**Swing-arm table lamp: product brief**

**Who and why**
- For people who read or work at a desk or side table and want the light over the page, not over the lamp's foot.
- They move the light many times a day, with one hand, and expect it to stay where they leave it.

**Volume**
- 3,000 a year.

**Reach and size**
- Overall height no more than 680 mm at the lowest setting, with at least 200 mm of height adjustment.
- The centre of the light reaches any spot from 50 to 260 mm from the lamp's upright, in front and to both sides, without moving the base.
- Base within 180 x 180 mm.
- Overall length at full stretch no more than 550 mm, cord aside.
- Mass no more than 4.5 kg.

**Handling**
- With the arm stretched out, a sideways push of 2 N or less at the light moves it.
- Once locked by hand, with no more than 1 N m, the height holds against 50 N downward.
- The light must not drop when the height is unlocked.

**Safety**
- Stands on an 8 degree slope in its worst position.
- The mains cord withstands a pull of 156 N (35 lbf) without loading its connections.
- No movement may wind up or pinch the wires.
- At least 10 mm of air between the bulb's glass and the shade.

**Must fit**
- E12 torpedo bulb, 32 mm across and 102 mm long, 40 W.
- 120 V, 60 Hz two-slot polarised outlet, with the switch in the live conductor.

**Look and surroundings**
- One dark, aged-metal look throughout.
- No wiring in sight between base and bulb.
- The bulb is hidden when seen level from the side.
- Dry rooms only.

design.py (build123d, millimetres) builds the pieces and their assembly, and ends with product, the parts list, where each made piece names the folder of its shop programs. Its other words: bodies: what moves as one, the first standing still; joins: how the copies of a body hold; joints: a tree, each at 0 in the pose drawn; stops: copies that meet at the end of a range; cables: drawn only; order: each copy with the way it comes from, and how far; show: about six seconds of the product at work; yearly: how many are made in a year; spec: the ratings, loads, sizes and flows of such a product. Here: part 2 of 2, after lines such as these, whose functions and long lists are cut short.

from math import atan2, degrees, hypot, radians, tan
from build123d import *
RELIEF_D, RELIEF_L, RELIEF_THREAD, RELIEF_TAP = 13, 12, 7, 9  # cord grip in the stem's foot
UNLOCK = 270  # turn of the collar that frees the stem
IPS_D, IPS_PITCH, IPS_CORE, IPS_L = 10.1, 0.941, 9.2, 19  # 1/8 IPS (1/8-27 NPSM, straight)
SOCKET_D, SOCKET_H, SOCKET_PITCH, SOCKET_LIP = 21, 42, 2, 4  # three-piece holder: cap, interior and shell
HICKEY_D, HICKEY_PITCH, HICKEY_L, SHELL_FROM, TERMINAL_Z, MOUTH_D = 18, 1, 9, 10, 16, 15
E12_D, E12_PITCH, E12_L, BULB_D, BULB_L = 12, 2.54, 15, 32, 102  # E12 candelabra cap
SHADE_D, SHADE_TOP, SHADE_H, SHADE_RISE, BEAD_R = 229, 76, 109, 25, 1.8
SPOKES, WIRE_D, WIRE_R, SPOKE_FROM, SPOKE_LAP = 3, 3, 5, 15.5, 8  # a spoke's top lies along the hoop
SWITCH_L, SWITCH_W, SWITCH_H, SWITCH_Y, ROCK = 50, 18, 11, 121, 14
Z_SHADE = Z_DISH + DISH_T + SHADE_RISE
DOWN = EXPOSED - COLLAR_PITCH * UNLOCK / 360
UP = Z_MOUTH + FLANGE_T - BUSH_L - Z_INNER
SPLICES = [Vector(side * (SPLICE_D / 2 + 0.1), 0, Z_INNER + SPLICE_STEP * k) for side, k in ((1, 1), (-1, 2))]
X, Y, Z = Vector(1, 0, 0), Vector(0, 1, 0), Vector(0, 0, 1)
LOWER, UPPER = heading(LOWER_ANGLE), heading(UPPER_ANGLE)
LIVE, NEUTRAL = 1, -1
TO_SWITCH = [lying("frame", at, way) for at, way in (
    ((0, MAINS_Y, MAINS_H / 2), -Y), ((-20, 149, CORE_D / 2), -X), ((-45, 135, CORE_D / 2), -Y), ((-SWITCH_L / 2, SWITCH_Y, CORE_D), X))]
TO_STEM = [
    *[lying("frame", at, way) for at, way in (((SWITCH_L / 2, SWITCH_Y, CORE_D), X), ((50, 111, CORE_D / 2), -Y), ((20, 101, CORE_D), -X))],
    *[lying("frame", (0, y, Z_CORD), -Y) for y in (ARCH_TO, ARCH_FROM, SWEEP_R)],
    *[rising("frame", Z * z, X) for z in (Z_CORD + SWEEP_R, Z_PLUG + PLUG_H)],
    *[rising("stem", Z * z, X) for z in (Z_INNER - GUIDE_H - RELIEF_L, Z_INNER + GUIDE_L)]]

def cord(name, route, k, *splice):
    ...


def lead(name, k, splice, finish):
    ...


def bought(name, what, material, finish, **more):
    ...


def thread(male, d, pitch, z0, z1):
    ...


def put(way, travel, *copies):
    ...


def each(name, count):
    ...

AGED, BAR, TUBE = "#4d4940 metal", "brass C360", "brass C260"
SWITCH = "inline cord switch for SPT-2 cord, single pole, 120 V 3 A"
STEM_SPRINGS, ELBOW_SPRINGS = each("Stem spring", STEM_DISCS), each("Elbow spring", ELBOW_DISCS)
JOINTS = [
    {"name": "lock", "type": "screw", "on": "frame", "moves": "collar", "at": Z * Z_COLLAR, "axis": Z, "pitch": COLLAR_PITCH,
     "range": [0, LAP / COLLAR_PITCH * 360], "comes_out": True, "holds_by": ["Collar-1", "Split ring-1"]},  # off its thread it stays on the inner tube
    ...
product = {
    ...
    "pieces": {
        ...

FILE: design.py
        **bought("Socket shell", "threaded shell of the three-piece holder", "bakelite", "black plastic", threads=[
            thread(False, HICKEY_D, HICKEY_PITCH, SHELL_FROM, TERMINAL_Z + 2), thread(True, SOCKET_D, SOCKET_PITCH, SHELL_FROM, SOCKET_H)]),
        **bought("Shade ring", "threaded shade ring for E12 holder, dark bronzed", "brass", AGED, threads=[thread(False, SOCKET_D, SOCKET_PITCH, 0, 6)]),

        **bought("Bulb", "frosted torpedo bulb E12 120 V 40 W", "glass", "white glass", grams=15, threads=[thread(True, E12_D, E12_PITCH, 0, E12_L)]),
        **bought("Strain relief", "strain relief: screw-in cord grip 1/8 IPS for 18/2 SPT-2, rated 156 N", "PA6", "black plastic", threads=[
            thread(True, IPS_D, IPS_PITCH, 0, RELIEF_THREAD)]),
        **bought("Splice", "insulated crimp butt connector for 18 AWG wire", "PA6", "red plastic"),
        **bought("Cord switch", SWITCH, "bakelite", "black plastic"),
        **bought("Switch rocker", SWITCH, "bakelite", "black plastic"),
        **bought("Mains plug", "polarised mains plug NEMA 1-15P 125 V", "PVC", "black plastic"),
    },
    "bodies": {
        "frame": ["Base shell-1"],
        "collar": ["Collar-1"],
        "stem": ["Inner tube-1", "Guide bush-1", "Friction sleeve-1", "Strain relief-1", *each("Splice", 2),
                 "Swivel seat-1", "Friction washer-1", "Shim-1", *STEM_SPRINGS, "Pivot nipple-1", "Swivel bushing-1"],
        "lower arm": ["Knuckle-1", "Arm-1", "Knuckle-2", "Cap-1", "Cap-2"],
        "upper arm": ["Elbow head-1", "Friction washer-2", "Shim-2", *ELBOW_SPRINGS, "Pivot nipple-2", "Swivel bushing-2", "Cap-3", "Arm-2", "Hub-1",
                      "Socket nipple-1", "Dish-1", "Socket cap-1", "Socket-1", "Socket shell-1", "Sleeve-1", "Carrier ring-1", *each("Spoke", SPOKES),
                      "Shade-1", "Vent hoop-1", "Shade ring-1", "Bulb-1"],
        "rocker": ["Switch rocker-1"],
    },
    "joins": [
        # Silver braze, by torch in a jig
        ["Tube plug-1", "Outer tube-1", "solder"], ["Swivel seat-1", "Inner tube-1", "solder"],
        ["Arm-1", "Knuckle-1", "solder"], ["Arm-1", "Knuckle-2", "solder"], ["Arm-2", "Elbow head-1", "solder"], ["Arm-2", "Hub-1", "solder"],
        # The wire frame is resistance-welded, and the shade is rolled on to it cold
        *[[spoke, to, "weld"] for spoke in each("Spoke", SPOKES) for to in ("Carrier ring-1", "Vent hoop-1")],
        ["Shade-1", "Vent hoop-1", "crimp"],
        # Medium thread locker, which hand tools undo. A pivot nipple is run down until its springs lie flat, then backed off 0.2
        ["Pivot nipple-1", "Swivel seat-1", "glue"], ["Pivot nipple-2", "Elbow head-1", "glue"], ["Guide bush-1", "Inner tube-1", "glue"],
        ["Base pipe-1", "Tube plug-1", "glue"], ["Socket nipple-1", "Hub-1", "glue"],
        *[[pad, foot, "glue"] for pad, foot in zip(each("Felt pad", 4), each("Foot", 4))],
        *[[bushing, "Base pipe-1", "press"] for bushing in each("Cord bushing", 2)],
        *[[bushing, nipple, "press"] for bushing, nipple in zip(each("Swivel bushing", 2), each("Pivot nipple", 2))],
    ],
    "joints": JOINTS,
    "stops": [{"joint": "height", "at": -DOWN, "between": ["Swivel seat-1", "Collar-1"]},
              {"joint": "height", "at": UP, "between": ["Guide bush-1", "Top bush-1"]},
              *[{"joint": JOINTS[k + 1]["name"], "at": end, "between": [tooth, f"Knuckle-{k}"]}
                for k, tooth in ((1, "Swivel seat-1"), (2, "Elbow head-1")) for end in JOINTS[k + 1]["range"]]],
    "cables": [cord("live, plug to switch", TO_SWITCH, LIVE), cord("live, switch to splice", TO_STEM, LIVE, SPLICES[0]),
               cord("neutral, plug to splice", TO_SWITCH + TO_STEM, NEUTRAL, SPLICES[1]),
               lead("live, glass-braided lead to the centre contact", LIVE, SPLICES[0], "black fabric"),
               lead("neutral, glass-braided lead to the screw shell", NEUTRAL, SPLICES[1], "white fabric")],
    "order": [  # brazed groups are plated first; the cord is led up the column and spliced before the slider goes in, and the leads before the caps
        {"group": "column", "steps": [{"put": ["Outer tube-1"]}, put(-Z, 20, "Tube plug-1")]},
        {"group": "pipe", "steps": [{"put": ["Base pipe-1"]}, put(-Z, 10, "Cord bushing-1"), put(Z, 10, "Cord bushing-2")]},
        {"group": "guide", "steps": [{"put": ["Guide bush-1"]}, put(-Z, 15, "Friction sleeve-1"), put(-Z, 10, "Strain relief-1")]},
        {"group": "slider", "steps": [{"put": ["Inner tube-1"]}, put(Z, 15, "Swivel seat-1"), put(-Z, 120, "Collar-1"), put(-Z, 120, "Split ring-1"),
                                      put(-Z, 120, "Top bush-1"), put(-Z, 90, *each("Splice", 2)), put(-Z, 20, "@guide")]},
        {"group": "lower arm", "steps": [{"put": ["Arm-1"]}, put(-LOWER, 15, "Knuckle-1"), put(LOWER, 15, "Knuckle-2")]},
        {"group": "upper arm", "steps": [{"put": ["Arm-2"]}, put(-UPPER, 15, "Elbow head-1"), put(UPPER, 15, "Hub-1"), put(-Z, 10, "Friction washer-2")]},
        {"group": "shade", "steps": [{"put": ["Carrier ring-1"]}, put(Z, 10, *each("Spoke", SPOKES)), put(Z, 10, "Vent hoop-1"), put(Z, 120, "Shade-1")]},
        {"put": ["Base shell-1"]}, put(-Z, 20, *each("Foot", 4)), put(-Z, 25, *each("Foot screw", 4)),
        put(Z, 10, "Pedestal-1"), put(Z, 10, "@column"), put(-Z, 120, "@pipe"), put(-Z, 30, "Weight-1"),
        put(-Z, 25, "Lock washer-1"), put(-Z, 45, "Base nut-1"), put(Z, 130, "@slider"),
        put(Z, 10, "Friction washer-1"), put(Z, 10, "@lower arm"),
        *[put(Z, 35, copy) for copy in ("Shim-1", *STEM_SPRINGS, "Pivot nipple-1", "Swivel bushing-1")], put(Z, 10, "@upper arm"),
        *[put(-Z, 35, copy) for copy in ("Shim-2", *ELBOW_SPRINGS, "Pivot nipple-2", "Swivel bushing-2")],
        put(Z, 10, "Cap-1", "Cap-3"), put(-Z, 10, "Cap-2"),
        *[put(Z, 45, copy) for copy in ("Socket nipple-1", "Dish-1", "Socket cap-1", "Socket-1", "Socket shell-1", "Sleeve-1", "@shade")],
        put(Z, 120, "Shade ring-1"), put(Z, 120, "Bulb-1"),
        put(-Z, 25, "Cord guide-1"), put(-Z, 25, "Bottom plate-1"), put(-Z, 20, *each("Plate screw", 2)), put(-Z, 5, *each("Felt pad", 4)),
        put(Z, 20, "Cord switch-1", "Switch rocker-1"), put(Z, 30, "Mains plug-1"),
    ],
    "show": [{"move": {"switch": 2 * ROCK}, "seconds": 0.3}, {"light": True, "seconds": 0.5}, {"move": {"lock": UNLOCK}, "seconds": 0.5},
             {"move": {"height": -150}, "seconds": 1.2}, {"move": {"lock": 0}, "seconds": 0.5},
             {"move": {"swing": 170, "elbow": -100}, "seconds": 1.8}, {"move": {"swing": 60, "elbow": -190}, "seconds": 1.4}],
    "spec": {"volts": 120, "watts": 40, "size": [None, None, Z_SHADE + SHADE_H], "mates": [["Socket-1", "E12"]],
             "loads": [{"on": "Inner tube-1", "newtons": 50, "way": -Z}, {"on": "Strain relief-1", "newtons": 156, "way": -Z}]},
}
